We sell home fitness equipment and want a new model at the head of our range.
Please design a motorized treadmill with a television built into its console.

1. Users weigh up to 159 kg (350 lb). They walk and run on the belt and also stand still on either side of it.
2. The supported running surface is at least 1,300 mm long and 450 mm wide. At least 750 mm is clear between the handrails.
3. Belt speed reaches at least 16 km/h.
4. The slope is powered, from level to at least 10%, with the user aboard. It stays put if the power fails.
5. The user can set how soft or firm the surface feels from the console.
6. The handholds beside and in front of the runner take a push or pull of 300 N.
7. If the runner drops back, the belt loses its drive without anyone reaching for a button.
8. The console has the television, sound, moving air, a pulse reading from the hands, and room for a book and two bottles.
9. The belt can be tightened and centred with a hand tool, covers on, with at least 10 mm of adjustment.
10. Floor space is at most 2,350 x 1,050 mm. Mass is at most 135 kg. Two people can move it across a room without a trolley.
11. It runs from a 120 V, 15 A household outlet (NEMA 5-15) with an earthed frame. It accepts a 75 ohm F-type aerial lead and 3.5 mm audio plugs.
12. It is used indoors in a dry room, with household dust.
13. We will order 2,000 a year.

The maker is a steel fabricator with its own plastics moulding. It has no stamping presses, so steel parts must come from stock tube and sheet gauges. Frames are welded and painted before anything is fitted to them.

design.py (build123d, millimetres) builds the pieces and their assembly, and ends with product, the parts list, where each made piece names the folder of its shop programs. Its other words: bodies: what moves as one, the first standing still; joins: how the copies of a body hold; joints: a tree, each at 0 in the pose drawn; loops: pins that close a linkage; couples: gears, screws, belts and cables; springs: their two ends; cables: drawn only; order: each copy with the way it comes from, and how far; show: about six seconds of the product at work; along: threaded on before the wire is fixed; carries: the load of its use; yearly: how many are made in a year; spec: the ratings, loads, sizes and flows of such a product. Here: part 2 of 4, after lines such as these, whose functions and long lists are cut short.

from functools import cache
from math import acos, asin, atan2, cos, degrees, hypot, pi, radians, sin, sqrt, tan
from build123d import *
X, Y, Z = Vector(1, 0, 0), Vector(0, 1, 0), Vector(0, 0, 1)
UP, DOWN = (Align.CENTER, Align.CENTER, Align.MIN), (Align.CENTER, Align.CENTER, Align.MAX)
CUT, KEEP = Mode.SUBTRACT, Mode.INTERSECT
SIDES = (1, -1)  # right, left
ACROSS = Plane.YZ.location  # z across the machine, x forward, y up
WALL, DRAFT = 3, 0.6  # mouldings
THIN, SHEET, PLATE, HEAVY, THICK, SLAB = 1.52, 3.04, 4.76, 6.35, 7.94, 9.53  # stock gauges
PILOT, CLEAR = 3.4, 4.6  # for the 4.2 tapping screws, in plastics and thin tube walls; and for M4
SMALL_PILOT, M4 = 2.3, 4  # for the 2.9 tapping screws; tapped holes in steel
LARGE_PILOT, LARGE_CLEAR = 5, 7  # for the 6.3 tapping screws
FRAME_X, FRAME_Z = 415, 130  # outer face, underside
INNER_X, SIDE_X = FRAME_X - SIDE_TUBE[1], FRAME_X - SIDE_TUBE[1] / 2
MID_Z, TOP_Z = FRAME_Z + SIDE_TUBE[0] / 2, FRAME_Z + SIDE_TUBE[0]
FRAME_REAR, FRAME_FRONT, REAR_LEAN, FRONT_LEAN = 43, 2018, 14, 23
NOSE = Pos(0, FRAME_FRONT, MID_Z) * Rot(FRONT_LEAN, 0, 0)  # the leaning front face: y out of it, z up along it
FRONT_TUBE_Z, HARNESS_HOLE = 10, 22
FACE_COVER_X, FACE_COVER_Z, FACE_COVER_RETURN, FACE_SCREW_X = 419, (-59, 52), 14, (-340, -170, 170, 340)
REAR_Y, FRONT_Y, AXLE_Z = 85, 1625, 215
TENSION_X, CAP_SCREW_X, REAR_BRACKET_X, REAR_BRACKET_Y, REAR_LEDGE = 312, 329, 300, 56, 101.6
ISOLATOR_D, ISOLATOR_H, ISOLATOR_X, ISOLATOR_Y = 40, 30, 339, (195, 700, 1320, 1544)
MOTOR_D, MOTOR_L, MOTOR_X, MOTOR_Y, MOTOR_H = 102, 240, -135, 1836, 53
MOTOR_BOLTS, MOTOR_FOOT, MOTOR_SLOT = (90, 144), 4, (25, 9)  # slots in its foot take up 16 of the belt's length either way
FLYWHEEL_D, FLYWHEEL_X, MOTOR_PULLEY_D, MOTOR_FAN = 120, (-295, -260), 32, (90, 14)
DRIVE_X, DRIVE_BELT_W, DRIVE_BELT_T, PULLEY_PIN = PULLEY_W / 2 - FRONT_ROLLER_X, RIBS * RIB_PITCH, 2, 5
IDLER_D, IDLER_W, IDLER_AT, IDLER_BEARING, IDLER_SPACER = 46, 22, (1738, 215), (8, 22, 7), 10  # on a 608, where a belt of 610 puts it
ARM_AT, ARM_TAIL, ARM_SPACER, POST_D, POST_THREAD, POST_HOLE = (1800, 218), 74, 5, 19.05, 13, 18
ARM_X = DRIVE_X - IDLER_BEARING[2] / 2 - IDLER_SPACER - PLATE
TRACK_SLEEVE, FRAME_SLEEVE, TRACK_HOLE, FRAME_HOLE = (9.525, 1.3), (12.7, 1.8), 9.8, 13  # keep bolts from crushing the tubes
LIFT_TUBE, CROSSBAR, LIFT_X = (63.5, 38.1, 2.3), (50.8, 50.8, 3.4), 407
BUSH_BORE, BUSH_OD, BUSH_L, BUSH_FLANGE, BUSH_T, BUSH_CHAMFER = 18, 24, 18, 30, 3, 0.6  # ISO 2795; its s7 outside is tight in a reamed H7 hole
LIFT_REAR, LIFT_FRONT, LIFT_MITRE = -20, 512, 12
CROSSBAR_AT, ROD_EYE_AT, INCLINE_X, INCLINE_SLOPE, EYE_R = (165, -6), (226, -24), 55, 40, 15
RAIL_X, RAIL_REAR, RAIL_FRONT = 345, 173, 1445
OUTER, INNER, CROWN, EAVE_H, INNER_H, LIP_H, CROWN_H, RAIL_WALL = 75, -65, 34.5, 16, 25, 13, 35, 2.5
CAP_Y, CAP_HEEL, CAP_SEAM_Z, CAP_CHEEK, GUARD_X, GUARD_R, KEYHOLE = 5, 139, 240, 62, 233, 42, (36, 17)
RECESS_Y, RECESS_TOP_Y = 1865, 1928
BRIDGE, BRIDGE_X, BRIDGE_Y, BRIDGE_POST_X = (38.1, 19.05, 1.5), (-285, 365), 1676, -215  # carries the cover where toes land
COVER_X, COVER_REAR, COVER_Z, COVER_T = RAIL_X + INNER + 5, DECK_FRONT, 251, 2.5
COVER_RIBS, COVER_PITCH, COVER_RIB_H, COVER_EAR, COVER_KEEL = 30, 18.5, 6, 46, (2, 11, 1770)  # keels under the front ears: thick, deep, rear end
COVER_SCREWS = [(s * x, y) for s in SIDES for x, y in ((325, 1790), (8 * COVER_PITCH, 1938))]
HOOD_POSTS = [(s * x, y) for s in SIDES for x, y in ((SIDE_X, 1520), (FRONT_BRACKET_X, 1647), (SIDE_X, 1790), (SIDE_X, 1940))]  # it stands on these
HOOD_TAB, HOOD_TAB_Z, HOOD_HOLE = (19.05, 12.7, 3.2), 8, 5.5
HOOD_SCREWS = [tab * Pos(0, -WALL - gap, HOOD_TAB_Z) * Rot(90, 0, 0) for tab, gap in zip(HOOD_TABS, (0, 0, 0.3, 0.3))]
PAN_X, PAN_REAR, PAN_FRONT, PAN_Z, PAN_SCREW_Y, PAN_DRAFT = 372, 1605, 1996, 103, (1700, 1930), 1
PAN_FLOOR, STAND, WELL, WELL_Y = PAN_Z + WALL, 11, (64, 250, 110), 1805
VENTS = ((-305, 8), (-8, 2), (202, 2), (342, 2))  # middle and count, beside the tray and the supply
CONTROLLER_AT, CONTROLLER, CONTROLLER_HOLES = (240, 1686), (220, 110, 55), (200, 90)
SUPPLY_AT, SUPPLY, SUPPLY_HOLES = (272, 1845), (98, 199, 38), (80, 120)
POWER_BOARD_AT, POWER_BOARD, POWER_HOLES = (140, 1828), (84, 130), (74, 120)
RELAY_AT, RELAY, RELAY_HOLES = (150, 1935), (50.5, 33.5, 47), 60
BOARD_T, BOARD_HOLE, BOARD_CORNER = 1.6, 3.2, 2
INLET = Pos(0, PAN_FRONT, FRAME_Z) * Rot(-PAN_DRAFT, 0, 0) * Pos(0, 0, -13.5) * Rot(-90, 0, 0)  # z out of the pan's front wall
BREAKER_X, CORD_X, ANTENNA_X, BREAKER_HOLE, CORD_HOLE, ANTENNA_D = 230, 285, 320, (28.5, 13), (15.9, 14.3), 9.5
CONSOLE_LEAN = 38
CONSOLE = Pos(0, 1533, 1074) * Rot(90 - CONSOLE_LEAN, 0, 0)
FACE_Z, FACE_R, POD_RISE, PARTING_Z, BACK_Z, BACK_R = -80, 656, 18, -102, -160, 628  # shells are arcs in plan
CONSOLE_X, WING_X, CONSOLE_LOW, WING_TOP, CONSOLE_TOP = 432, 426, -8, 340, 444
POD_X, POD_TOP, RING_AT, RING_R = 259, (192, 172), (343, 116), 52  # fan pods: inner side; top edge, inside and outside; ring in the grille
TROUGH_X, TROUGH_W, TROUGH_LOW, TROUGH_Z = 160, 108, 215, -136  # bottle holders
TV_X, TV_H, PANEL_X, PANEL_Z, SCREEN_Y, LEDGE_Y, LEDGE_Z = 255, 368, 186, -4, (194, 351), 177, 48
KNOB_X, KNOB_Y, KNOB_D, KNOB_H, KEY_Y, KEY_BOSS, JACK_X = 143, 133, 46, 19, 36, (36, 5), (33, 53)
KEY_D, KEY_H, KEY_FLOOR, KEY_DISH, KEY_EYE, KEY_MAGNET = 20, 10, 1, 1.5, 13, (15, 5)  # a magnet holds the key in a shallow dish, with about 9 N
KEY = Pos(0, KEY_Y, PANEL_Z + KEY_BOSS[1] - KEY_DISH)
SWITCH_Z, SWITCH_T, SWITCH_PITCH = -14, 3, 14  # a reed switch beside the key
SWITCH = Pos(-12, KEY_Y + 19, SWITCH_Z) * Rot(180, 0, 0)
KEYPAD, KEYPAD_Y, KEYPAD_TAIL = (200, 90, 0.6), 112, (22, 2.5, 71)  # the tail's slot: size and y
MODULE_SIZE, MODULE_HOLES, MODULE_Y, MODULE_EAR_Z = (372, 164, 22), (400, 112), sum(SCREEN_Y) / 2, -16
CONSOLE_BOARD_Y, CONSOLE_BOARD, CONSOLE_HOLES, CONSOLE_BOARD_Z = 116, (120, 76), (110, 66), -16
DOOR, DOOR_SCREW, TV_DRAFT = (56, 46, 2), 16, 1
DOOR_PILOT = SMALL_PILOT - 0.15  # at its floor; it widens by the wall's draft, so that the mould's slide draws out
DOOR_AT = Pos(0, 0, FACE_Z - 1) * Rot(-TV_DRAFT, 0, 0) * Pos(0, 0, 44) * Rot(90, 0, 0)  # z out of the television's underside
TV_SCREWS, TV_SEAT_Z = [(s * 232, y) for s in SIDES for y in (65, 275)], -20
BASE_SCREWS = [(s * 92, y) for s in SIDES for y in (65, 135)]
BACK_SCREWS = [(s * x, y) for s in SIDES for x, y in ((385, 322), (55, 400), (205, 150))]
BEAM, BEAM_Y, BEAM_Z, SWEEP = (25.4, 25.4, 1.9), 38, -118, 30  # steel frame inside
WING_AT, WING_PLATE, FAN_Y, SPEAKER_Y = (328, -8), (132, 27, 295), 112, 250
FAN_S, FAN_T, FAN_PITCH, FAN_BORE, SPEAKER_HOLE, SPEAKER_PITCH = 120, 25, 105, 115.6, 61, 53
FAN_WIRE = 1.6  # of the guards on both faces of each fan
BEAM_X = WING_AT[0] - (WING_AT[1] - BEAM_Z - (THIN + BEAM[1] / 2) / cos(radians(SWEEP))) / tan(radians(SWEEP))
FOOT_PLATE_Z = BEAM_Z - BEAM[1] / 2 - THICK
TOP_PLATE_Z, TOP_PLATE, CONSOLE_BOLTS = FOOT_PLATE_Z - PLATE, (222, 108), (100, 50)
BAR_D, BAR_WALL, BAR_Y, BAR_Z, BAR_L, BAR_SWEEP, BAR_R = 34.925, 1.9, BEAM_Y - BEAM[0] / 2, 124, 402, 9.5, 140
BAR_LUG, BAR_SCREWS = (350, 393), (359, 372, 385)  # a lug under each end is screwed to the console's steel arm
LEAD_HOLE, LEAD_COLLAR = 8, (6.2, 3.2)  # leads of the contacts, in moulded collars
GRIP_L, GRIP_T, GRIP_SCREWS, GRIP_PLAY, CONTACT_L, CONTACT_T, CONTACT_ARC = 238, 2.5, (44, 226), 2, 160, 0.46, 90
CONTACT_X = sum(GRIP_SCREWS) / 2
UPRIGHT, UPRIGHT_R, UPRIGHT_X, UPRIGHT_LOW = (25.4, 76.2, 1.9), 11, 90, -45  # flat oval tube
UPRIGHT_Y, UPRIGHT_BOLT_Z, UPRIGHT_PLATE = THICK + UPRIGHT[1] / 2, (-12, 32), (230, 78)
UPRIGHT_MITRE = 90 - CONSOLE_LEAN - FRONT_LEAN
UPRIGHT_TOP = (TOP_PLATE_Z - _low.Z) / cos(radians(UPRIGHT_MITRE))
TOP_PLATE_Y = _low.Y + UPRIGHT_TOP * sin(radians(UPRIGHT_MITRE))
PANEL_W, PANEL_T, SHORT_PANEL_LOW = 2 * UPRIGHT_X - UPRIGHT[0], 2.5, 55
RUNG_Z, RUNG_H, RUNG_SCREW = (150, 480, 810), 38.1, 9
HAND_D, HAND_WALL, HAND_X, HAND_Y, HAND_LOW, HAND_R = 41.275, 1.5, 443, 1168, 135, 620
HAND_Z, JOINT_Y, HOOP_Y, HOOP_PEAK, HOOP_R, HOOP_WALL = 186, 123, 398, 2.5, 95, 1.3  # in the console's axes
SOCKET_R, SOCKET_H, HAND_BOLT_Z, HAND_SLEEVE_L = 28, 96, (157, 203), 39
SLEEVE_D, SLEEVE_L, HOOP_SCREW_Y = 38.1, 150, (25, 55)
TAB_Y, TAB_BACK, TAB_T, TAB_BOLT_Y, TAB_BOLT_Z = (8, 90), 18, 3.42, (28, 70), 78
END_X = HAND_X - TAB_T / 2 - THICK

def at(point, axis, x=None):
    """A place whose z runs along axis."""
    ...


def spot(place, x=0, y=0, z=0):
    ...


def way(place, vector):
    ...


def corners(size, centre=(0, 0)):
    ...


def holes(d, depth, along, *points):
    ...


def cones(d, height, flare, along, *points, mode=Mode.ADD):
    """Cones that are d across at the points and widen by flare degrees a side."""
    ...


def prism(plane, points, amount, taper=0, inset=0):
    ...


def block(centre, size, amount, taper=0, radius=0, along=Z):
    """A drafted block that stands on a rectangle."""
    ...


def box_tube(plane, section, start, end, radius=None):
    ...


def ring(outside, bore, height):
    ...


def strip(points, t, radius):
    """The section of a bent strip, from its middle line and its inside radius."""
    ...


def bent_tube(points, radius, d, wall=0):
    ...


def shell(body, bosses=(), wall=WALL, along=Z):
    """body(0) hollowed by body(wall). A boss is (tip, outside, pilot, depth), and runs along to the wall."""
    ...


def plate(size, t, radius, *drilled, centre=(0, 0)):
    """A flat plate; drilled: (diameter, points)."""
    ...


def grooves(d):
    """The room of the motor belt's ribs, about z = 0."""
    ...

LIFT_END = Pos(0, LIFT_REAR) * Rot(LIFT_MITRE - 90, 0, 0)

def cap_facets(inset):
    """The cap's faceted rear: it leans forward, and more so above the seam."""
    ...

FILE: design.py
def cap_body(wall=0):
    front, low = Plane.XZ.offset(-RAIL_REAR), FRAME_Z - 3 - 4 * wall
    outline = [(OUTER + 1, low - TOP_Z), (OUTER + 1, EAVE_H + 1), (CROWN, CROWN_H + 2), (-CROWN, CROWN_H + 2), (INNER + 1, INNER_H + 2), (INNER + 1, low - TOP_Z)]
    keyhole = ((TENSION_X + CAP_SCREW_X - 2) / 2, REAR_BRACKET_Y - WALL + wall, AXLE_Z)
    with BuildPart() as guard:  # over the roller's end
        with BuildSketch(Plane.YZ.offset(GUARD_X - 5)):
            r = GUARD_R - wall
            with Locations((REAR_Y, AXLE_Z)):
                Circle(r)
                Polygon((-r * sin(radians(1)), r * cos(radians(1))), (100, r + 100 * tan(radians(1))), (100, -r), (0, -r), align=None)
        extrude(amount=75)
        add(prism(front, [(GUARD_X, AXLE_Z - 14), (302, AXLE_Z - 14), (302, 300), (GUARD_X, 300)], RAIL_REAR, DRAFT), mode=KEEP)
    with BuildPart() as body:
        add(prism(front, [(RAIL_X + x, TOP_Z + z) for x, z in outline], RAIL_REAR, DRAFT, wall))
        add(cap_facets(wall), mode=KEEP)
        add(guard.part)
        if not wall:
            split(bisect_by=Plane(Pos(0, CAP_Y, CAP_HEEL) * Rot(-18, 0, 0)))
            add(block((RAIL_X + 4, 40, CAP_SEAM_Z - 1), (OUTER - INNER - 12, 60), 2) - cap_facets(0.8), mode=CUT)  # seam
        else:
            add(block((SIDE_X, 125, TOP_Z + 21), (1.6, 40), 100, -DRAFT, along=-Y), mode=CUT)  # a rib over the side tube bears a foot
        add(block(keyhole, (KEYHOLE[0] + 2 * wall, KEYHOLE[1] + 2 * wall), 40, -1, KEYHOLE[1] / 2 + wall - 1, -Y), mode=CUT)
    return body.part


def make_right_cap():
    with BuildPart() as cap:
        add(shell(cap_body))
        cheek = [(CAP_CHEEK, FRAME_Z - 10), (CAP_CHEEK + 27, TOP_Z - 1.5), (RAIL_REAR, TOP_Z), (RAIL_REAR, FRAME_Z - 10)]
        add(prism(Plane.YZ.offset(FRAME_X - 5), cheek, 20), mode=CUT)
        holes(14.5, WALL, -Y, (TENSION_X, REAR_BRACKET_Y, AXLE_Z))
        holes(CLEAR, WALL, -Y, (CAP_SCREW_X, REAR_BRACKET_Y, AXLE_Z))
    return cap.part


def make_left_cap():
    return make_right_cap().mirror(Plane.YZ)


def hood_body(wall=0):
    half = [(RAIL_X + OUTER, TOP_Z - 2 * wall), (RAIL_X + OUTER - 0.4, TOP_Z + EAVE_H), (RAIL_X + CROWN, TOP_Z + CROWN_H)]
    with BuildPart() as recess:
        for x, y, z in ((INNER, RECESS_Y, INNER_H), (-CROWN, RECESS_TOP_Y, CROWN_H)):
            with BuildSketch(Plane.XY.offset(TOP_Z + z - wall)):
                with Locations((0, y)):
                    Rectangle(2 * (RAIL_X + x), 600, align=(Align.CENTER, Align.MAX))
        loft(ruled=True)
    with BuildPart() as body:
        add(prism(Plane.XZ.offset(-FRAME_FRONT), half + [(-x, z) for x, z in half[::-1]], FRAME_FRONT - RAIL_FRONT + 5, inset=wall))
        split(bisect_by=Plane(NOSE * Pos(0, WALL - wall) * Rot(90, 0, 0)))
        add(recess.part, mode=CUT)
        if not wall:
            split(bisect_by=Plane(Pos(0, RAIL_FRONT, TOP_Z) * Rot(-91, 0, 0)))
            add(block((0, RECESS_Y - 300, TOP_Z + INNER_H), (2 * (RAIL_X + INNER), 600), 30, 3, along=-Z), mode=CUT)
        else:  # the rails' inner lip runs on to the cover
            add(block((0, COVER_REAR - 104, TOP_Z + LIP_H), (2 * (RAIL_X + INNER + 2), 200), INNER_H - LIP_H, -3), mode=CUT)
    return body.part


def make_hood(drilled=True):
    under = TOP_Z + CROWN_H - WALL
    bosses = [((x, y, TOP_Z), 8.4, PILOT, 22 if abs(x) == SIDE_X else under - TOP_Z) for x, y in HOOD_POSTS]
    bosses += [((x, y, COVER_Z + COVER_T), 8.4, PILOT, under + 1 - COVER_Z - COVER_T) for x, y in COVER_SCREWS]
    with BuildPart() as hood:
        add(shell(hood_body, bosses))
        for screw in HOOD_SCREWS * drilled:
            holes(HOOD_HOLE, WALL + 1, way(screw, -Z), screw.position)
    return hood.part


def hood_cover_body(wall=0):
    """A corrugated sheet whose rear edge turns down toward the belt."""
    rim, high, length = COVER_Z - COVER_T, 2 * COVER_T - wall, RECESS_Y + 10 - COVER_REAR
    rib = block((0, COVER_REAR + length / 2 - 7, rim), (13 - 2 * wall, length - 14 - 2 * wall), high + COVER_RIB_H, 12)
    with BuildPart() as body:
        add(block((0, COVER_REAR + length / 2 + 2, rim), (2 * (COVER_X - wall), length - 4 - 2 * wall), high, 3))
        with GridLocations(COVER_PITCH, 0, COVER_RIBS, 1):
            add(rib)
    return body.part


def cover_ears():
    """They reach under the hood to its bosses"""
    with BuildSketch(Plane.XY.offset(COVER_Z)) as ears:
        for x, y in COVER_SCREWS:
            with Locations((x, y)):
                RectangleRounded(*[(COVER_EAR, 200), (200, COVER_EAR)][y < RECESS_Y], 8)
        with Locations((0, COVER_REAR)):
            Rectangle(2 * (COVER_SCREWS[0][0] + 9), COVER_SCREWS[1][1] + 9 - COVER_REAR, align=(Align.CENTER, Align.MIN), mode=KEEP)
            Rectangle(2 * (COVER_X - 1), RECESS_Y + 9 - COVER_REAR, align=(Align.CENTER, Align.MIN), mode=CUT)
    return ears.sketch


def make_hood_cover():
    thick, deep, rear = COVER_KEEL
    with BuildPart() as cover:
        add(shell(hood_cover_body, wall=COVER_T))
        add(block((0, BRIDGE_Y, COVER_Z), (2 * COVER_X + 2, BRIDGE[0] + 4), COVER_T, -10, along=-Z), mode=CUT)  # its rim is notched over the bridge
        extrude(cover_ears(), amount=COVER_T)
        for x, y in COVER_SCREWS[1::2]:
            for s in SIDES:
                add(block((x + s * COVER_PITCH, (rear + y + 8) / 2, COVER_Z), (thick, y + 8 - rear), deep, DRAFT, along=-Z))
        holes(CLEAR, COVER_T, Z, *[(x, y, COVER_Z) for x, y in COVER_SCREWS])
    return cover.part


def frame_cover_body(wall=0):
    low, top = FACE_COVER_Z[0] + wall, FACE_COVER_Z[1] + 2 * wall
    with BuildPart() as body:
        add(block((0, -FACE_COVER_RETURN, (low + top) / 2), (2 * (FACE_COVER_X - wall), top - low), FACE_COVER_RETURN + WALL - wall, 1, along=Y))
        if not wall:
            fillet(body.faces().sort_by(Axis.Y)[-1].edges().filter_by(lambda e: e.center().Z < top - 1), 2.5)
    return body.part


def make_frame_cover():
    with BuildPart() as cover:
        add(shell(frame_cover_body))
        with Locations((0, WALL / 2, FRONT_TUBE_Z + 10)):
            Box(UPRIGHT_PLATE[0] + 16, WALL, UPRIGHT_PLATE[1] + 30, mode=CUT)
        holes(CLEAR + 1.2, WALL, Y, *[(x, 0, FRONT_TUBE_Z) for x in FACE_SCREW_X])
    return cover.part


def belly_pan_body(wall=0):
    middle, length = (PAN_REAR + PAN_FRONT) / 2, PAN_FRONT - PAN_REAR
    with BuildPart() as body:
        add(block((0, middle, FRAME_Z), (2 * (PAN_X - wall), length - 2 * wall), FRAME_Z - PAN_Z - wall, PAN_DRAFT, 12 - wall, -Z))
        fillet(body.faces().sort_by(Axis.Z)[0].edges(), 4 - wall)
        if not wall:
            add(block((0, middle + 14, FRAME_Z), (2 * (FRAME_X - 5), length - 90), WALL, 3, 8, -Z))
    return body.part


def inlet_holes(depth):
    with BuildPart() as cutter:
        with BuildSketch(Plane(INLET).offset(-WALL - 0.5)):
            with Locations((CORD_X, 0)):
                Circle(CORD_HOLE[0] / 2)
                Rectangle(*CORD_HOLE, mode=KEEP)
            with Locations((BREAKER_X, 0)):
                Rectangle(*BREAKER_HOLE)
            with Locations((ANTENNA_X, 0)):
                Circle(ANTENNA_D / 2 + 0.15)
        extrude(amount=depth)
    return cutter.part


def well(wall=0):
    """The incline actuator's way through the pan. Its walls keep a hand from the live parts and the drive."""
    return block((INCLINE_X, WELL_Y, PAN_Z), (WELL[0] + 2 * wall, WELL[1] + 2 * wall), WELL[2], PAN_DRAFT, 10 + wall)


def make_belly_pan():
    seats = corners(CONTROLLER_HOLES, CONTROLLER_AT) + [(RELAY_AT[0] + s * RELAY_HOLES / 2, RELAY_AT[1]) for s in SIDES]
    bosses = [((x, y, PAN_FLOOR + STAND), 8.4, PILOT, STAND) for x, y in seats]
    bosses += [((x, y, PAN_FLOOR + STAND), 6, SMALL_PILOT, STAND) for x, y in corners(POWER_HOLES, POWER_BOARD_AT)]
    with BuildPart() as pan:
        add(shell(belly_pan_body, bosses, along=-Z))
        add(well(WALL))
        add(well(), mode=CUT)
        add(block((INCLINE_X, WELL_Y + WELL[1] / 2, PAN_FLOOR), (WELL[0] + 10, 30), WELL[2], -PAN_DRAFT), mode=CUT)  # room for the gearbox to swing
        with BuildSketch(Plane.XY.offset(PAN_Z)):  # cooling air
            for x, count in VENTS:
                with Locations((x, MOTOR_Y)):
                    with GridLocations(14, 80, count, 2):
                        Rectangle(5, 70)
        extrude(amount=WALL, mode=CUT)
        holes(3.6, WALL, Z, *[(x, y, PAN_Z) for x, y in corners(SUPPLY_HOLES, SUPPLY_AT)])
        holes(CLEAR + 0.9, WALL, -Z, *[(s * SIDE_X, y, FRAME_Z) for s in SIDES for y in PAN_SCREW_Y])
        add(inlet_holes(WALL + 1), mode=CUT)
    return pan.part


def make_power_board():
    return plate(POWER_BOARD, BOARD_T, BOARD_CORNER, (BOARD_HOLE, corners(POWER_HOLES)))

# ---------- upright and console frame

def make_upright_tube():
    with BuildPart() as tube:
        add(box_tube(Plane.XY, UPRIGHT, UPRIGHT_LOW, UPRIGHT_TOP + UPRIGHT[1], UPRIGHT_R))
        split(bisect_by=Plane(Pos(0, 0, UPRIGHT_TOP) * Rot(UPRIGHT_MITRE, 0, 0)), keep=Keep.BOTTOM)
        holes(FRAME_HOLE, UPRIGHT[1], Y, *[(0, -UPRIGHT[1] / 2, z) for z in UPRIGHT_BOLT_Z])
    return tube.part


def make_upright_sleeve():
    return ring(FRAME_SLEEVE[0], FRAME_SLEEVE[0] - 2 * FRAME_SLEEVE[1], UPRIGHT[1])


def make_top_plate():
    return plate(TOP_PLATE, PLATE, 12, (HARNESS_HOLE + 0.5, [(0, 0)]), (9, corners(CONSOLE_BOLTS)))


def make_panel_bracket():
    with BuildPart() as bar:
        Box(PANEL_W, HEAVY, RUNG_H)
        holes(M4, HEAVY, Y, *[(0, -HEAVY / 2, s * RUNG_SCREW) for s in SIDES])
    return bar.part


def panel(low, top, screw):
    """A bowed face with a groove down its middle, whose floor is screwed to the brackets."""
    half = [(PANEL_W / 2 - 1, 15), (34, 29), (9, 29), (8, PANEL_T / 2)]
    with BuildPart() as part:
        with BuildSketch(Plane.XY.offset(low)):
            add(strip(half + [(-x, y) for x, y in half[::-1]], PANEL_T, 2))
        extrude(amount=top - low)
        holes(CLEAR, PANEL_T, Y, *[(0, 0, z + screw) for z in RUNG_Z])
    return part.part


def make_long_panel():
    return panel(UPRIGHT_LOW, UPRIGHT_TOP - 12, RUNG_SCREW)


def make_short_panel():
    return panel(SHORT_PANEL_LOW, UPRIGHT_TOP - 26, -RUNG_SCREW)


def make_foot_plate():
    return plate((2 * BASE_SCREWS[0][0] + 30, 128), THICK, 8, (HARNESS_HOLE, [(0, TOP_PLATE_Y)]), (8, corners(CONSOLE_BOLTS, (0, TOP_PLATE_Y))), (M4, BASE_SCREWS), centre=(0, 89))


def make_console_beam():
    with BuildPart() as beam:
        add(box_tube(Plane.YZ, BEAM, -BEAM_X - 10, BEAM_X + 10))
        for s in SIDES:
            split(bisect_by=Plane(Pos(s * BEAM_X, 0) * Rot(0, -s * (90 + SWEEP / 2), 0)))
    return beam.part


CONSOLE_ARM_L = (END_X - BEAM_X) / cos(radians(SWEEP))


def arm_z(x):
    return BEAM_Z + (x - BEAM_X) * tan(radians(SWEEP))


def make_console_arm():
    with BuildPart() as arm:
        add(box_tube(Plane.YZ, BEAM, -10, CONSOLE_ARM_L + 10))
        split(bisect_by=Plane(Rot(0, 90 + SWEEP / 2, 0)))
        split(bisect_by=Plane(Pos(CONSOLE_ARM_L, 0) * Rot(0, SWEEP - 90, 0)))
        holes(LARGE_PILOT, BEAM[0], Y, *[((x - BEAM_X) / cos(radians(SWEEP)), -BEAM[0] / 2, 0) for x in BAR_SCREWS])
    return arm.part


def make_wing_plate():
    wide, low, top = WING_PLATE
    return plate((wide, top - low), THIN, 6, (FAN_BORE, [(0, FAN_Y)]), (5.2, corners((FAN_PITCH, FAN_PITCH), (0, FAN_Y))),
                 (SPEAKER_HOLE, [(0, SPEAKER_Y)]), (SMALL_PILOT, corners((SPEAKER_PITCH, SPEAKER_PITCH), (0, SPEAKER_Y))), centre=(0, (low + top) / 2))


def make_end_plate():
    """x runs up the console, y toward the runner."""
    return plate((TAB_Y[1] - TAB_Y[0], 94 - TAB_BACK), THICK, 5, (8, [(y, TAB_BOLT_Z) for y in TAB_BOLT_Y]), centre=(sum(TAB_Y) / 2, (94 + TAB_BACK) / 2))


# ---------- console shells

def arc_z(x, middle=FACE_Z, radius=FACE_R):
    return middle + radius - sqrt(radius ** 2 - x ** 2)


def before(middle, radius=FACE_R, grow=0):
    """All that lies on the runner's side of an arc in plan."""
    with BuildPart() as room:
        with Locations(at((0, 220, middle + radius), Y, -Z)):
            Cylinder(radius + grow, 600, rotation=(0, 0, 180))
    return room.part


def console_wall(z, amount, inset):
    """The console's outline, drafted away from z."""
    half = [(CONSOLE_X, CONSOLE_LOW), (CONSOLE_X, POD_TOP[1]), (WING_X, POD_TOP[1] + 22), (WING_X, WING_TOP)]
    with BuildPart() as wall:
        with BuildSketch(Plane(Pos(0, 0, z) * Rot(0, 180 * (amount < 0), 0))) as outline:
            with BuildLine():
                Polyline(*[(-x, y) for x, y in half[::-1]], *half)
                ThreePointArc(half[-1], (0, CONSOLE_TOP), (-WING_X, WING_TOP))
            make_face()
            fillet(outline.vertices(), 22)
            if inset:
                offset(amount=-inset)
        extrude(amount=abs(amount), taper=DRAFT)
    return wall.part


def troughs(grow):
    """The two bottle holders; they widen toward their mouths at the top."""
    with BuildPart() as both:
        with BuildSketch(Plane.XZ.offset(-TROUGH_LOW - 300)) as mouths:
            with Locations(*[(s * TROUGH_X, -30) for s in SIDES]):
                Trapezoid(TROUGH_W + 2 * grow, -30 - TROUGH_Z + grow, 83, rotation=180, align=(Align.CENTER, Align.MIN))
            fillet(mouths.vertices().group_by(Axis.Y)[0], 36 + grow)
        extrude(amount=320, taper=DRAFT)
        split(bisect_by=Plane(Pos(0, TROUGH_LOW - grow, -30) * Rot(-83, 0, 0)))
    return both.part


def before_pockets():
    """All that lies in front of the bottle holders' roofs, seen from inside them."""
    mouth = Pos(0, TV_H, FACE_Z)
    return mouth * Rot(DRAFT, 0, 0) * mouth.inverse() * before(FACE_Z, grow=2.5)


@cache
def behind_base():
    """All that lies behind the joint between base and back."""
    with BuildPart() as room:
        with Locations((0, 220, -80)):
            Box(1000, 560, 400)
        add(before(PARTING_Z), mode=CUT)
        add(troughs(WALL), mode=CUT)
        cones(12, 60, 2, Z, *[(x, y, FOOT_PLATE_Z + THICK + 1) for x, y in BASE_SCREWS], mode=CUT)
    return room.part


BAR_ARMS = [Pos(0, BAR_Y, BAR_Z) * Rot(0, 0, 90 - 90 * s) * Rot(0, BAR_SWEEP, 0) for s in SIDES]  # x runs out along the bar


def console_base_body(wall=0):
    with BuildPart() as pods:
        add(prism(Plane.XY.offset(-50), [(POD_X, -40), (CONSOLE_X + 30, -40), (CONSOLE_X + 30, POD_TOP[1]), (POD_X, POD_TOP[0])], 200, 1, wall))
        add(before(FACE_Z + POD_RISE, grow=wall), mode=CUT)
        mirror(about=Plane.YZ)
    slot = block((0, BAR_Y, 30), (2 * (BAR_L - 2 + wall), BAR_D + 0.4 + 2 * wall), 120, -DRAFT)
    with BuildPart() as air:  # in front of the base
        add(before(FACE_Z, grow=wall))
        add(pods.part, mode=CUT)
        add(troughs(wall))
        for arm in BAR_ARMS:  # seats of the pulse bar
            add(slot.split(Plane(arm * Pos(0, 0, -BAR_D / 2 - wall))))
        cones(10 + 2 * wall, 70, 2, Z, *[(x, y, FOOT_PLATE_Z + THICK + WALL - wall) for x, y in BASE_SCREWS])
        cones(16 - 2 * wall, 30, 2, -Z, *[(x, y, TV_SEAT_Z - wall) for x, y in TV_SCREWS], mode=CUT)
    with BuildPart() as body:
        add(console_wall(TROUGH_Z - 6, 260, wall))
        add(air.part, mode=CUT)
    return body.part


def back_seat(x):
    return arc_z(x) - 24


def grille_slots():
    """Fan slats round a ring, and the finer speaker grille above them."""
    pod = lambda x: POD_TOP[0] + (POD_TOP[1] - POD_TOP[0]) * (x - POD_X) / (CONSOLE_X + 30 - POD_X)
    slots = []
    for x in [POD_X + 15 + 8.6 * k for k in range(18)]:
        edge = [58, pod(x) - 10]
        if abs(x - RING_AT[0]) < RING_R - 4:
            rise = sqrt(RING_R ** 2 - (x - RING_AT[0]) ** 2)
            edge[1:1] = [RING_AT[1] + s * rise + k * WALL / 2 for s in (-1, 1) for k in (-1, 1)]
        slots += [(x, 4.4, low, top) for low, top in zip(edge[::2], edge[1::2])]
    for x in [POD_X + 6 + 5.4 * k for k in range(28)]:
        low, top = pod(x) + 9, WING_TOP - 0.22 * (x - POD_X) - 0.0014 * (x - POD_X) ** 2
        slots += [(x, 2.6, low + (top - low) * k / 3, low + (top - low) * (k + 1) / 3 - WALL) for k in range(3)]
    return [Pos(s * x, (low + top) / 2, -60) * Face.make_rect(wide, top - low) for s in SIDES for x, wide, low, top in slots]


def make_console_base():
    bosses = [((x, y, back_seat(x)), 8.4, PILOT, 20) for x, y in BACK_SCREWS]
    with BuildPart() as roofs:  # close the bottle holders off from the television
        add(troughs(1))
        add(before_pockets(), mode=KEEP)
        add(before(FACE_Z), mode=CUT)
        split(bisect_by=Plane(Pos(0, TV_H + 2, FACE_Z) * Rot(87, 0, 0)))
    with BuildPart() as base:
        add(shell(console_base_body, bosses, WALL))
        add(roofs.part)
        add(behind_base() - console_wall(TROUGH_Z - 6, 260, WALL + 1), mode=CUT)
        holes(30, 20, Z, (0, TOP_PLATE_Y, FACE_Z - 10))
        holes(CLEAR, WALL, Z, *[(x, y, FOOT_PLATE_Z + THICK) for x, y in BASE_SCREWS])
        holes(CLEAR, WALL, -Z, *[(x, y, TV_SEAT_Z) for x, y in TV_SCREWS])
        for s in SIDES:  # for the pulse bar's lugs and leads
            add(block((s * (BAR_LUG[0] + BAR_L - 5) / 2, BAR_Y - THICK / 2 + 1, 25), (BAR_L - 1 - BAR_LUG[0], THICK + 5), 25, 1), mode=CUT)
        extrude(grille_slots(), amount=160, mode=CUT)
    return base.part


def console_back_body(wall=0):
    with BuildPart() as reach:
        add(before(BACK_Z, BACK_R, -wall))
        cones(2 * FACE_R - 20, 480, 68, Y, (0, CONSOLE_LOW - 4 + 1.1 * wall, PARTING_Z + FACE_R), mode=KEEP)  # the underside falls away
        add(troughs(2 * WALL + 3 - wall))
        for x, y in BACK_SCREWS:
            cones(10 + 2 * wall, 90, 2, -Z, (x, y, back_seat(x) - WALL + wall), mode=CUT)
    with BuildPart() as body:
        add(console_wall(70, -240, wall))
        add(reach.part, mode=KEEP)
    return body.part


def make_console_back():
    with BuildPart() as back:
        add(shell(console_back_body))
        add(behind_base(), mode=KEEP)
        with BuildSketch(Plane.XY.offset(BACK_Z - 1)):
            with Locations((0, TOP_PLATE_Y)):
                RectangleRounded(TOP_PLATE[0] + 4, TOP_PLATE[1] + 4, 14)
            with Locations(*[(s * 345, FAN_Y) for s in SIDES]):  # air for the fans
                with GridLocations(9, 56, 13, 2):
                    Rectangle(4.5, 50)
        extrude(amount=BACK_R / 3.5, mode=CUT)
        for s in SIDES:  # the frame's arms pass through the sides
            add(block((s * CONSOLE_X, BEAM_Y, TAB_BACK - 1), (12, BEAM[0] + 3), 60, -1), mode=CUT)
        for x, y in BACK_SCREWS:
            holes(CLEAR, WALL, -Z, (x, y, back_seat(x)))
    return back.part


def television_body(wall=0):
    with BuildPart() as body:
        add(block((0, TV_H / 2, FACE_Z - 1), (2 * (TV_X - wall), TV_H - 2 * wall), 1 - FACE_Z - wall, TV_DRAFT))
        add(block((0, TV_H / 2, PANEL_Z - wall), (2 * (PANEL_X + wall), TV_H + 10), 10, -10), mode=CUT)
        if not wall:
            fillet([e for e in body.edges() if e.center().Z > -0.1 and (abs(e.center().X) > TV_X - 3 or abs(e.center().Y - TV_H / 2) > TV_H / 2 - 3)], 2.5)
        add(block((0, LEDGE_Y, PANEL_Z - wall), (2 * (PANEL_X - 4 - wall), 19 - 2 * wall), LEDGE_Z - PANEL_Z, 2))  # book ledge
        cones(KEY_BOSS[0] - 2 * wall, KEY_BOSS[1], -10, Z, (0, KEY_Y, PANEL_Z - wall))
        if not wall:
            cones(KEY_D - 2 * KEY_DISH + 0.6, KEY_DISH, 45, Z, KEY.position, mode=CUT)
    return body.part


def door_holes(depth):
    with BuildPart() as cutter:
        with BuildSketch(Plane(DOOR_AT).offset(-WALL - 0.5)):
            with Locations((0, -7)):
                RectangleRounded(DOOR[0] - 12, DOOR[1] - 24, 3)
        extrude(amount=depth)
        cones(DOOR_PILOT, depth + 5, TV_DRAFT, way(DOOR_AT, Z), spot(DOOR_AT, 0, DOOR_SCREW, -WALL - 5.5))
    return cutter.part


def make_television_housing():
    under = PANEL_Z - WALL
    bosses = [((x, y, TV_SEAT_Z), 8.4, PILOT, -WALL - TV_SEAT_Z) for x, y in TV_SCREWS]
    bosses += [((x, y, MODULE_EAR_Z), 8.4, PILOT, -WALL - MODULE_EAR_Z) for x, y in corners(MODULE_HOLES, (0, MODULE_Y))]
    bosses += [((x, y, CONSOLE_BOARD_Z), 6, SMALL_PILOT, under - CONSOLE_BOARD_Z) for x, y in corners(CONSOLE_HOLES, (0, CONSOLE_BOARD_Y))]
    bosses += [(spot(SWITCH, s * SWITCH_PITCH / 2), 6, SMALL_PILOT, under + 1 - SWITCH_Z) for s in SIDES]
    with BuildPart() as housing:
        add(shell(television_body, bosses))
        add(before(FACE_Z), mode=KEEP)
        add(block((0, 6.5, under + 1), (6.6, 10), 22, DRAFT, along=-Z))  # takes the door's screw
        with BuildSketch(Plane.XY.offset(under)):
            with Locations((0, MODULE_Y)):
                Rectangle(2 * (PANEL_X - 4), SCREEN_Y[1] - SCREEN_Y[0])
            with Locations((0, TV_H - 8)):
                SlotOverall(190, 3)
            with Locations((0, KEYPAD_TAIL[2])):
                SlotOverall(*KEYPAD_TAIL[:2])
        extrude(amount=WALL, mode=CUT)
        holes(7.2, WALL, Z, *[(s * KNOB_X, KNOB_Y, under) for s in SIDES])
        holes(6.2, WALL, Z, *[(x, KEY_Y, under) for x in JACK_X])
        add(door_holes(WALL + 1), mode=CUT)
    return housing.part


def make_access_door():
    with BuildPart() as door:
        add(plate(DOOR[:2], DOOR[2], 3, (3.2, [(0, DOOR_SCREW)])))
        with BuildSketch():  # a rim that stands in the opening
            with Locations((0, -7)):
                RectangleRounded(DOOR[0] - 12.4, DOOR[1] - 24.4, 3)
                RectangleRounded(DOOR[0] - 15.4, DOOR[1] - 27.4, 1.5, mode=CUT)
        extrude(amount=-2.5)
    return door.part


def knob_body(wall=0):
    with BuildPart() as body:
        cones(KNOB_D - 2 * wall, KNOB_H - wall, -6, Z, (0, 0, 0))
        chamfer(body.edges().group_by(Axis.Z)[-1], 5 - 0.55 * wall)
    return body.part


def make_knob():
    """The slit hub springs onto a 6 mm shaft with a flat at 4.5."""
    with BuildPart() as knob:
        add(shell(knob_body, wall=2.5))
        cones(10, KNOB_H - 10.5, 1, Z, (0, 0, 9.5))
        with BuildSketch(Plane.XY.offset(9.5)):
            Circle(2.97)
            with Locations((0, -1.53)):
                Rectangle(6, 6, mode=KEEP)
        extrude(amount=6, mode=CUT)
        add(block((0, 0, 9.5), (12, 1.4), 6, 2), mode=CUT)
    return knob.part


def make_safety_key():
    """A cup for the magnet, with an eye for the cord. A pull in any direction tips or slides it off its dish."""
    with BuildPart() as key:
        cones(KEY_D, KEY_H, DRAFT, Z, (0, 0, 0))
        chamfer(key.edges().group_by(Axis.Z)[0], KEY_DISH)
        with BuildSketch(Plane.XY.offset(KEY_H)):
            Circle(KEY_D / 2 + 3)
            with Locations((0, -KEY_EYE)):
                Circle(4.5)
                Circle(1.5, mode=CUT)
        extrude(amount=-2.5)
        cones(KEY_MAGNET[0] + 0.15, KEY_H, DRAFT, Z, (0, 0, KEY_FLOOR), mode=CUT)
    return key.part


def make_console_board():
    return plate(CONSOLE_BOARD, BOARD_T, BOARD_CORNER, (BOARD_HOLE, corners(CONSOLE_HOLES)))


# ---------- pulse bar and handrails

def bar_line(length):
    """In the plane z = 0, with the peak toward +y."""
    end = Vector(length * cos(radians(BAR_SWEEP)), -length * sin(radians(BAR_SWEEP)))
    return [(-end.X, end.Y, 0), (0, 0, 0), (end.X, end.Y, 0)]


BAR_HALVES = [Rot(0, 0, -BAR_SWEEP), Rot(0, 0, 180 + BAR_SWEEP)]


def make_pulse_bar():
    with BuildPart() as bar:
        add(bent_tube(bar_line(BAR_L), BAR_R, BAR_D, BAR_WALL))
        for half in BAR_HALVES:
            for d, places in ((3, GRIP_SCREWS), (LEAD_HOLE, [CONTACT_X])):
                holes(d, 2 * BAR_D, Z, *[spot(half, x, 0, -BAR_D) for x in places])
    return bar.part


def make_bar_lug():
    """x runs across the console, y toward the runner."""
    under = lambda x: BAR_Z - (x * sin(radians(BAR_SWEEP)) + BAR_D / 2) / cos(radians(BAR_SWEEP))
    with BuildPart() as part:
        add(prism(Plane.XY, [(x, arm_z(x) - 14) for x in BAR_LUG] + [(x, under(x)) for x in BAR_LUG[::-1]], THICK))
        holes(LARGE_CLEAR, THICK, Z, *[(x, arm_z(x), 0) for x in BAR_SCREWS])
    return part.part


def grip_body(wall=0):
    with BuildPart() as body:
        add(bent_tube(bar_line(GRIP_L + wall), BAR_R, BAR_D + 2 * (GRIP_T - wall)))
        add(block((0, 12, 0), (46 - 2 * wall, 19 - 2 * wall), 14 - wall, 1))
        split(bisect_by=Plane.XY)
        if not wall:
            for half in BAR_HALVES:
                split(bisect_by=Plane(half * Pos(GRIP_L - 0.1, 0) * Rot(0, -92, 0)))
    return body.part


def make_pulse_grip():
    top = BAR_D / 2 + GRIP_T
    with BuildPart() as grip:
        add(shell(grip_body, wall=GRIP_T))
        leads = [spot(half, CONTACT_X, 0, top) for half in BAR_HALVES]
        cones(LEAD_COLLAR[0], 4, -2, -Z, *[p - Z for p in leads])
        holes(LEAD_COLLAR[1], 2 * GRIP_T + 1, -Z, *leads)
        for d, depth, taper in ((3.6, 2 * GRIP_T, 0), (7.42, 2.2, 45)):  # countersunk slots take up the moulding's shrinkage
            with BuildSketch(*[Plane(half * Pos(x, 0, top)) for half in BAR_HALVES for x in GRIP_SCREWS]):
                SlotOverall(d + GRIP_PLAY, d)
            extrude(amount=-depth, taper=taper, mode=CUT)
    return grip.part


def make_pulse_contact():
    r = BAR_D / 2 + GRIP_T
    with BuildPart() as contact:
        with BuildSketch(Plane.XY):
            with Locations((0, r)):
                Rectangle(CONTACT_L, CONTACT_T, align=(Align.CENTER, Align.MIN))
        revolve(axis=Axis.X, revolution_arc=CONTACT_ARC)
    return contact.part


_knee, _joint = [spot(CONSOLE, 0, y, HAND_Z) for y in (0, JOINT_Y)]
HAND_LINE = [(0, HAND_Y, HAND_LOW), (0, HAND_Y, _knee.Z - (_knee.Y - HAND_Y) / tan(radians(CONSOLE_LEAN))), tuple(_joint)]
HOOP_LINE = [(HAND_X, 0, 0), (HAND_X, HOOP_Y - JOINT_Y, 0), (0, HOOP_Y - JOINT_Y + HAND_X * tan(radians(HOOP_PEAK)), 0), (-HAND_X, HOOP_Y - JOINT_Y, 0), (-HAND_X, 0, 0)]


def make_side_handrail():
    with BuildPart() as rail:
        add(bent_tube(HAND_LINE, HAND_R, HAND_D, HAND_WALL))
        holes(FRAME_HOLE, HAND_D, X, *[(-HAND_D / 2, HAND_Y, z) for z in HAND_BOLT_Z])
    return rail.part


def make_handrail_sleeve():
    return ring(FRAME_SLEEVE[0], FRAME_SLEEVE[0] - 2 * FRAME_SLEEVE[1], HAND_SLEEVE_L)


def make_upper_handrail():
    with BuildPart() as hoop:
        add(bent_tube(HOOP_LINE, HOOP_R, HAND_D, HOOP_WALL))
        holes(CLEAR, 2 * HOOP_WALL, Z, *[(s * HAND_X, y, -HAND_D / 2) for s in SIDES for y in HOOP_SCREW_Y])
    return hoop.part


def make_joint_sleeve():
    with BuildPart() as sleeve:
        with Locations((0, 0, -SLEEVE_L / 2)):
            add(ring(SLEEVE_D, SLEEVE_D - 2 * BAR_WALL, SLEEVE_L))
        holes(PILOT, 2 * BAR_WALL, -Y, *[(0, SLEEVE_D / 2, z) for z in HOOP_SCREW_Y])
    return sleeve.part


def make_handrail_tab():
    front = HAND_Z - HAND_D / 2
    with BuildPart() as tab:
        add(plate((TAB_Y[1] - TAB_Y[0], front - TAB_BACK), TAB_T, 3, (9, [(y, TAB_BOLT_Z) for y in TAB_BOLT_Y]), centre=(sum(TAB_Y) / 2, (front + TAB_BACK) / 2)))
        with BuildSketch():
            with Locations(*[(y, front - 28) for y in TAB_BOLT_Y]):
                SlotOverall(28, 8, rotation=90)
        extrude(amount=TAB_T, mode=CUT)
    return tab.part

def make_handrail_bracket():
    """A socket with a flat back against the frame; cut from an aluminium profile"""
    back = HAND_X - FRAME_X
    with BuildPart() as bracket:
        with BuildSketch() as section:
            Circle(SOCKET_R)
            Rectangle(back, 2 * SOCKET_R, align=(Align.MAX, Align.CENTER))
            fillet(section.vertices().group_by(Axis.X)[0], 2)
            Circle(HAND_D / 2 + 0.2, mode=CUT)
            with Locations(*[(7 - back, s * (SOCKET_R - 7)) for s in SIDES]):
                Circle(4, mode=CUT)
        extrude(amount=SOCKET_H)
        holes(9, back, X, *[(-back, 0, z - HAND_LOW) for z in HAND_BOLT_Z])
        holes(16, SOCKET_R, -X, *[(SOCKET_R, 0, z - HAND_LOW) for z in HAND_BOLT_Z])
    return bracket.part


# ---------- bought parts

HEADS = {"ISO7380": (1.75, 0.55), "ISO4762": (1.62, 1), "ISO7045": (1.95, 0.78), "TAPPING": (1.9, 0.83)}  # across and high, in diameters
NUTS = {6: (10, 5.2, 7), 8: (13, 6.8, 9.2), 10: (16, 8.4, 11.4)}  # across flats, hexagon, overall
WASHERS = {5: (5.3, 1), 6: (6.4, 1.6), 8: (8.4, 1.6)}  # bore, thickness


def rods(*steps, bore=0):
    """Cylinders on the z axis, each (diameter, from, to)."""
    with BuildPart() as part:
        for d, start, end in steps:
            cylinder = Cylinder(d / 2, abs(end - start), align=UP, mode=Mode.PRIVATE)
            add(cylinder.moved(Pos(0, 0, min(start, end))))
        if bore:
            Cylinder(bore / 2, 1000, mode=CUT)
    return part.part


def nut(d, flats, high, collar=0):
    with BuildPart() as part:
        with BuildSketch():
            RegularPolygon(flats / 2, 6, major_radius=False)
        extrude(amount=high)
        if collar:
            Cylinder(0.47 * flats, collar, align=UP)
        Cylinder(d / 2, 30, mode=CUT)
    return part.part


@cache
def standard(name):
    kind, size = name.split()
    d, length = [*map(float, size.lstrip("M").split("x")), 0][:2]
    if kind == "ISO7040":
        return nut(d, *NUTS[d])
    if kind == "ISO7089":
        return ring(2 * d, *WASHERS[d])
    if kind == "MAGNET":
        return rods((d, 0, length))
    with BuildPart() as screw:
        tip = 0.8 * d * (kind == "TAPPING")
        Cylinder(d / 2, length - tip, align=DOWN)
        if tip:
            cones(d, tip, -26, -Z, (0, 0, tip - length))
        if kind == "ISO10642":
            cones(2.24 * d, 0.62 * d, -45, -Z, (0, 0, 0))
        else:
            across, high = [k * d for k in HEADS[kind]]
            Cylinder(across / 2, high, align=UP)
            fillet(screw.edges().group_by(Axis.Z)[-1], high * (0.1 if kind == "ISO4762" else 0.6))
        with BuildSketch(screw.faces().sort_by(Axis.Z)[-1]):
            RegularPolygon(0.3 * d, 6, major_radius=False)
        extrude(amount=-0.35 * d, mode=CUT)
    return screw.part


def shoulder_screw(d, length, thread, thread_l):
    """ISO 7379; the shoulder's end stands on z = 0."""
    head, high = {8: (13, 5.5), 10: (16, 7)}[d]
    with BuildPart() as screw:
        add(rods((thread, -thread_l, 0), (d, 0, length), (head, length, length + high)))
        with BuildSketch(Plane.XY.offset(length + high)):
            RegularPolygon(d / 4, 6, major_radius=False)
        extrude(amount=-0.6 * high, mode=CUT)
    return screw.part


def band(wheels, width, t):
    """An endless belt round wheels (x, y, radius), anticlockwise; a negative radius runs on its back."""
    with BuildPart() as belt:
        with BuildSketch():
            for grow, mode in ((t, Mode.ADD), (0, CUT)):
                with BuildLine() as loop:
                    runs = []
                    for (x, y, r), (u, v, q) in zip(wheels, wheels[1:] + wheels[:1]):
                        a = atan2(v - y, u - x) - asin((q - r) / hypot(u - x, v - y))
                        out = Vector(sin(a), -cos(a))
                        runs.append(Line(Vector(x, y) + out * (r + grow), Vector(u, v) + out * (q + grow)))
                    for run, following in zip(runs, runs[1:] + runs[:1]):
                        TangentArc(run @ 1, following @ 0, tangent=run % 1)
                make_face(loop.edges(), mode=mode)
        extrude(amount=width / 2, both=True)
    return belt.part


def make_motor():
    with BuildPart() as motor:
        with Locations(ACROSS):
            add(rods((MOTOR_D, -MOTOR_L / 2, MOTOR_L / 2)))
        add(block((0, 0, -MOTOR_H), (MOTOR_BOLTS[0] + 30, 60), 16))
        with BuildSketch(Plane.XY.offset(-MOTOR_H)):
            Rectangle(MOTOR_BOLTS[0] + 30, MOTOR_BOLTS[1] + 40)
            with Locations(*corners(MOTOR_BOLTS)):
                SlotOverall(*MOTOR_SLOT, rotation=90, mode=CUT)
        extrude(amount=MOTOR_FOOT)
        holes(17.1, MOTOR_L, X, (-MOTOR_L / 2, 0, 0))
    return motor.part


def make_motor_rotor():
    """Pulley, flywheel, shaft and cooling fan."""
    (d, wide), tail = MOTOR_FAN, MOTOR_X + MOTOR_L / 2 + 3
    with BuildPart() as rotor:
        add(rods((MOTOR_PULLEY_D, DRIVE_X - IDLER_W / 2, FLYWHEEL_X[0]), (FLYWHEEL_D, *FLYWHEEL_X), (17, FLYWHEEL_X[1], tail + wide)))
        add(Pos(0, 0, DRIVE_X) * grooves(MOTOR_PULLEY_D), mode=CUT)
        with Locations((0, 0, tail)):
            with PolarLocations(0, 4, angular_range=180):
                Box(d, 1.5, wide, align=UP)
    return rotor.part


def actuator_sizes(unit):
    """Where the gearbox begins and ends, and the motor's offset."""
    return unit[3] / 2 + 4, unit[3] / 2 + 4 + unit[8], unit[6]


def make_actuator(unit):
    """The rear pin runs along y, the rod along z; the motor lies at -x."""
    length, _, hole, eye, rod, tube, motor, can, _ = unit
    low, top, off = actuator_sizes(unit)
    with BuildPart() as housing:
        with BuildSketch(Plane.XY.offset(low)):
            with Locations((-off / 2, 0)):
                SlotCenterToCenter(off, motor + 6)
        extrude(amount=top - low)
        Box(eye, eye, low, align=UP)
        Cylinder(eye / 2, eye, rotation=(90, 0, 0))
        add(rods((tube, top, length - rod)))
        with Locations((-off, 0)):
            add(rods((motor - 4, top, top + can), (10, low - 8, low)))
        holes(hole, eye, Y, (0, -eye / 2, 0))
        holes(rod + 0.3, length, Z, (0, 0, top))
    return housing.part


def make_actuator_rod(unit):
    length, _, hole, _, d = unit[:5]
    with BuildPart() as rod:
        add(rods((d, actuator_sizes(unit)[1], length + d / 2)))
        holes(hole, d, Y, (0, -d / 2, length))
    return rod.part


def make_leg_plug():
    high, wide, wall = LIFT_TUBE
    with BuildPart() as plug:
        for inset, amount in ((0, -3), (wall, 7)):
            with BuildSketch(Plane(LIFT_END)):
                RectangleRounded(wide - 2 * inset, (high - 2 * inset) / cos(radians(LIFT_MITRE)), 2 * wall - inset + 0.2)
            extrude(amount=amount, dir=Y)
    return plug.part


def make_isolator_plate():
    with BuildPart() as top:
        add(rods((ISOLATOR_D - 0.6, ISOLATOR_H - 2, ISOLATOR_H), (12.5, ISOLATOR_H - 9, ISOLATOR_H)))
        holes(8, 8, -Z, (0, 0, ISOLATOR_H))
    return top.part


def make_isolator_rubber():
    with BuildPart() as rubber:
        add(rods((ISOLATOR_D, 2, ISOLATOR_H - 2)))
        holes(12.5, 9, -Z, (0, 0, ISOLATOR_H))
    return rubber.part


def cased(*boxes, drilled=()):
    """A unit's outside: boxes (centre of the base, size, height), and holes along z (diameter, points)."""
    with BuildPart() as unit:
        for box in boxes:
            add(block(*box))
        for d, points in drilled:
            holes(d, 100, Z, *[(x, y, -50) for x, y in points])
    return unit.part


CONTROLLER_TABS = [(x, CONTROLLER[1] / 2 - 7, 20) for x in (60, 40, -20, -40, -65, -75)]  # live, neutral, motor + and -, signal and its return
SUPPLY_SCREWS = [(41 - 9.5 * k, SUPPLY[1] / 2 - 8.5, 19.5) for k in range(7)]  # live, neutral, earth, 2 x minus, 2 x plus
BREAKER_TABS = [(s * 7, 0, -28) for s in SIDES]
RELAY_TABS = [(x, y, RELAY[2] + 11) for x, y in corners((36, 16))]  # contact in and out, coil + and -


def make_controller():
    wide, deep, high = CONTROLLER
    return cased(((0, 0, 0), (wide, deep), 3), ((0, -8, 0), (wide - 40, deep - 16), high), *[((x, y, 0), (6.3, 0.8), z) for x, y, z in CONTROLLER_TABS],
                 drilled=[(CLEAR, corners(CONTROLLER_HOLES))])


def make_supply():
    wide, long, high = SUPPLY
    with BuildPart() as supply:
        add(cased(((0, -8.5, 0), (wide, long - 17), high), ((0, 0, 0), (wide, long), 1.5), ((12.5, long / 2 - 9, 0), (68, 16), 17)))
        cones(6.6, 2.5, 1, -Z, *SUPPLY_SCREWS)
        holes(3, 4, Z, *[(x, y, 0) for x, y in corners(SUPPLY_HOLES)])
    return supply.part


def make_relay():
    return cased(((0, 0, 0), RELAY[:2], RELAY[2]), ((0, 0, 0), (RELAY_HOLES + 8.5, 16), 2), *[((x, y, 0), (0.8, 6.3), z) for x, y, z in RELAY_TABS],
                 drilled=[(CLEAR, [(s * RELAY_HOLES / 2, 0) for s in SIDES])])


def make_pivot_bush():
    with BuildPart() as bush:
        with Locations((0, 0, BUSH_T - BUSH_L)):
            Cylinder(BUSH_OD / 2, BUSH_L, align=UP)
        Cylinder(BUSH_FLANGE / 2, BUSH_T, align=UP)
        Cylinder(BUSH_BORE / 2, 3 * BUSH_L, mode=CUT)
        rims = bush.edges().filter_by(GeomType.CIRCLE).group_by(Axis.Z)
        chamfer(rims[0] + rims[-1], BUSH_CHAMFER)
    return bush.part


def make_breaker():
    wide, high = BREAKER_HOLE
    return cased(((0, 0, 0), (wide + 3, high + 3), 2), ((0, 0, 2), (wide - 6, high - 3), 3), ((0, 0, -20), (wide - 0.2, high - 0.2), 20),
                 ((0, 0, -WALL - 2.1), (wide + 1, 6), 2), *[(tab, (0.8, 6.3), 8) for tab in BREAKER_TABS])


def make_strain_relief():
    d, flats = CORD_HOLE
    with BuildPart() as bush:
        add(rods((d - 0.2, -WALL - 0.1, 0)))
        cones(d + 1, 8.9, -9, -Z, (0, 0, -WALL - 0.1))
        Box(2 * d, flats - 0.2, 30, mode=KEEP)
        add(rods((d + 3, 0, 8)))
        Cylinder(4.6, 30, mode=CUT)
    return bush.part


def make_cable_bush(grip):
    return rods((HARNESS_HOLE + 3, -2, 0), (HARNESS_HOLE, 0, grip + THICK), bore=HARNESS_HOLE - 3)


def make_plug():
    """NEMA 5-15P."""
    with BuildPart() as plug:
        add(cased(((0, 0, 0), (26, 27), 26, 10, 8), *[((s * 6.35, 5.2, -17.5), (1.52, 6.35), 17.5) for s in SIDES]))
        add(rods((13, 26, 46)))
        with Locations((0, -6.7)):
            add(rods((4.75, -20.6, 0)))
    return plug.part


def make_ring_terminal():
    with BuildPart() as terminal:
        add(ring(8.5, 4.3, 0.8))
        add(cased(((5.5, 0, 0), (6, 4), 0.8), ((13, 0, 0), (10.5, 4.9), 4.9)))
    return terminal.part


def make_television():
    wide, high, deep = MODULE_SIZE
    under = PANEL_Z - WALL
    return cased(((0, 0, under - deep), (wide, high), deep), ((0, 0, under), (2 * PANEL_X - 8.6, SCREEN_Y[1] - SCREEN_Y[0] - 0.6), WALL - 0.5),
                 *[((0, s * MODULE_HOLES[1] / 2, MODULE_EAR_Z - 1.2), (MODULE_HOLES[0] + 14, 14), 1.2) for s in SIDES], drilled=[(CLEAR, corners(MODULE_HOLES))])


def make_fan():
    """It blows toward -z."""
    with BuildPart() as fan:
        add(plate((FAN_S, FAN_S), FAN_T, 6, (FAN_BORE, [(0, 0)]), (4.3, corners((FAN_PITCH, FAN_PITCH)))))
        add(cased(((0, 0, 0), (FAN_S - 2, 5), 3.4), ((0, 0, 0), (5, FAN_S - 2), 3.4)))
        add(rods((42, 0, 3.4), (3, 0, 16)))
    return fan.part


def make_fan_rotor():
    with BuildPart() as rotor:
        add(rods((42, 3.5, FAN_T - 0.5)))
        with Locations((0, 0, 14)):
            with PolarLocations(37, 7):
                Box(36, 27, 1.2, rotation=(40, 0, 0))
        holes(3.05, 16.1, Z, (0, 0, 0))
    return rotor.part


def make_fan_guard():
    """Wire rings on two crossed wires, whose eyes take the screws. A 12 mm probe can't pass between the rings."""
    eyes = corners((FAN_PITCH, FAN_PITCH))
    with BuildPart() as guard:
        for turn in (45, 135):
            Box(FAN_PITCH * sqrt(2), FAN_WIRE, FAN_WIRE, rotation=(0, 0, turn), align=UP)
        for d in range(24, 120, 16):
            add(ring(d, d - 2 * FAN_WIRE, FAN_WIRE))
        with Locations(*eyes):
            Cylinder(5, FAN_WIRE, align=UP)
        holes(5.2, FAN_WIRE, Z, *[(x, y, 0) for x, y in eyes])
    return guard.part


def make_speaker():
    with BuildPart() as speaker:
        add(plate((66, 66), 0.8, 6, (3.6, corners((SPEAKER_PITCH, SPEAKER_PITCH)))))
        cones(SPEAKER_HOLE - 1.2, 19, -13, -Z, (0, 0, 0))
        add(rods((45, -33, -19)))
        cones(SPEAKER_HOLE - 5, 16, -48, -Z, (0, 0, 0.8), mode=CUT)
    return speaker.part


def make_encoder():
    with BuildPart() as body:
        Box(12, 13.2, 6.5, align=DOWN)
        add(ring(7, 5.1, 7))
        holes(5.1, 2.5, -Z, (0, 0, 0))
    return body.part


def make_encoder_shaft():
    with BuildPart() as shaft:
        add(rods((5, -2.4, 8), (6, 7.1, 20)))
        add(block((0, 4.5, 10), (6, 6), 10), mode=CUT)
    return shaft.part


def make_key_switch():
    return cased(((0, 0, 0), (23, 8), SWITCH_T), ((0, 7, -SWITCH_T), (23, 6), 2 * SWITCH_T), drilled=[(3.3, [(s * SWITCH_PITCH / 2, 0) for s in SIDES])])


def make_jack():
    with BuildPart() as jack:
        Box(9, 10.5, 10, align=DOWN)
        add(ring(6, 3.6, 5.5))
    return jack.part


def make_clip():
    with BuildPart() as clip:
        add(cased(((0, 0, -34), (18, 8), 22, 0, 2), ((0, 0, -12), (18, 12), 12, 0, 2)))
        holes(3, 34, -Z, (0, 0, 0))
    return clip.part


# ---------- where the pieces stand

def pair(x, y=0, z=0, place=Pos()):
    return [place * Pos(s * x, y, z) for s in SIDES]


def turned(x, y=0, z=0, place=Pos()):
    """A pair whose left one is turned round."""
    return [place * Pos(s * x, y, z) * Rot(0, 0, 90 - 90 * s) for s in SIDES]


def outward(x, y=0, z=0, place=Pos(), sense=1):
    return [place * at((s * x, y, z), X * s * sense, -Z) for s in SIDES]


def fork(x, room, t, y=0, z=0, place=Pos()):
    return [place * Pos(x + u, y, z) * ACROSS for u in (room / 2, -room / 2 - t)]


def on(axis, points, z=None, place=Pos()):
    return [place * at(p if z is None else (*p, z), axis) for p in points]


def mirrored(x, ys):
    return [(s * x, y) for y in ys for s in SIDES]


REAR_ROLLER, FRONT_ROLLER = [Pos(0, y, AXLE_Z) * ACROSS for y in (REAR_Y, FRONT_Y)]
PULLEY, IDLER, ARM = FRONT_ROLLER * Pos(0, 0, DRIVE_X), Pos(DRIVE_X, *IDLER_AT) * ACROSS, Pos(ARM_X, *ARM_AT) * ACROSS
POST = ARM * Pos(0, 0, -ARM_SPACER)
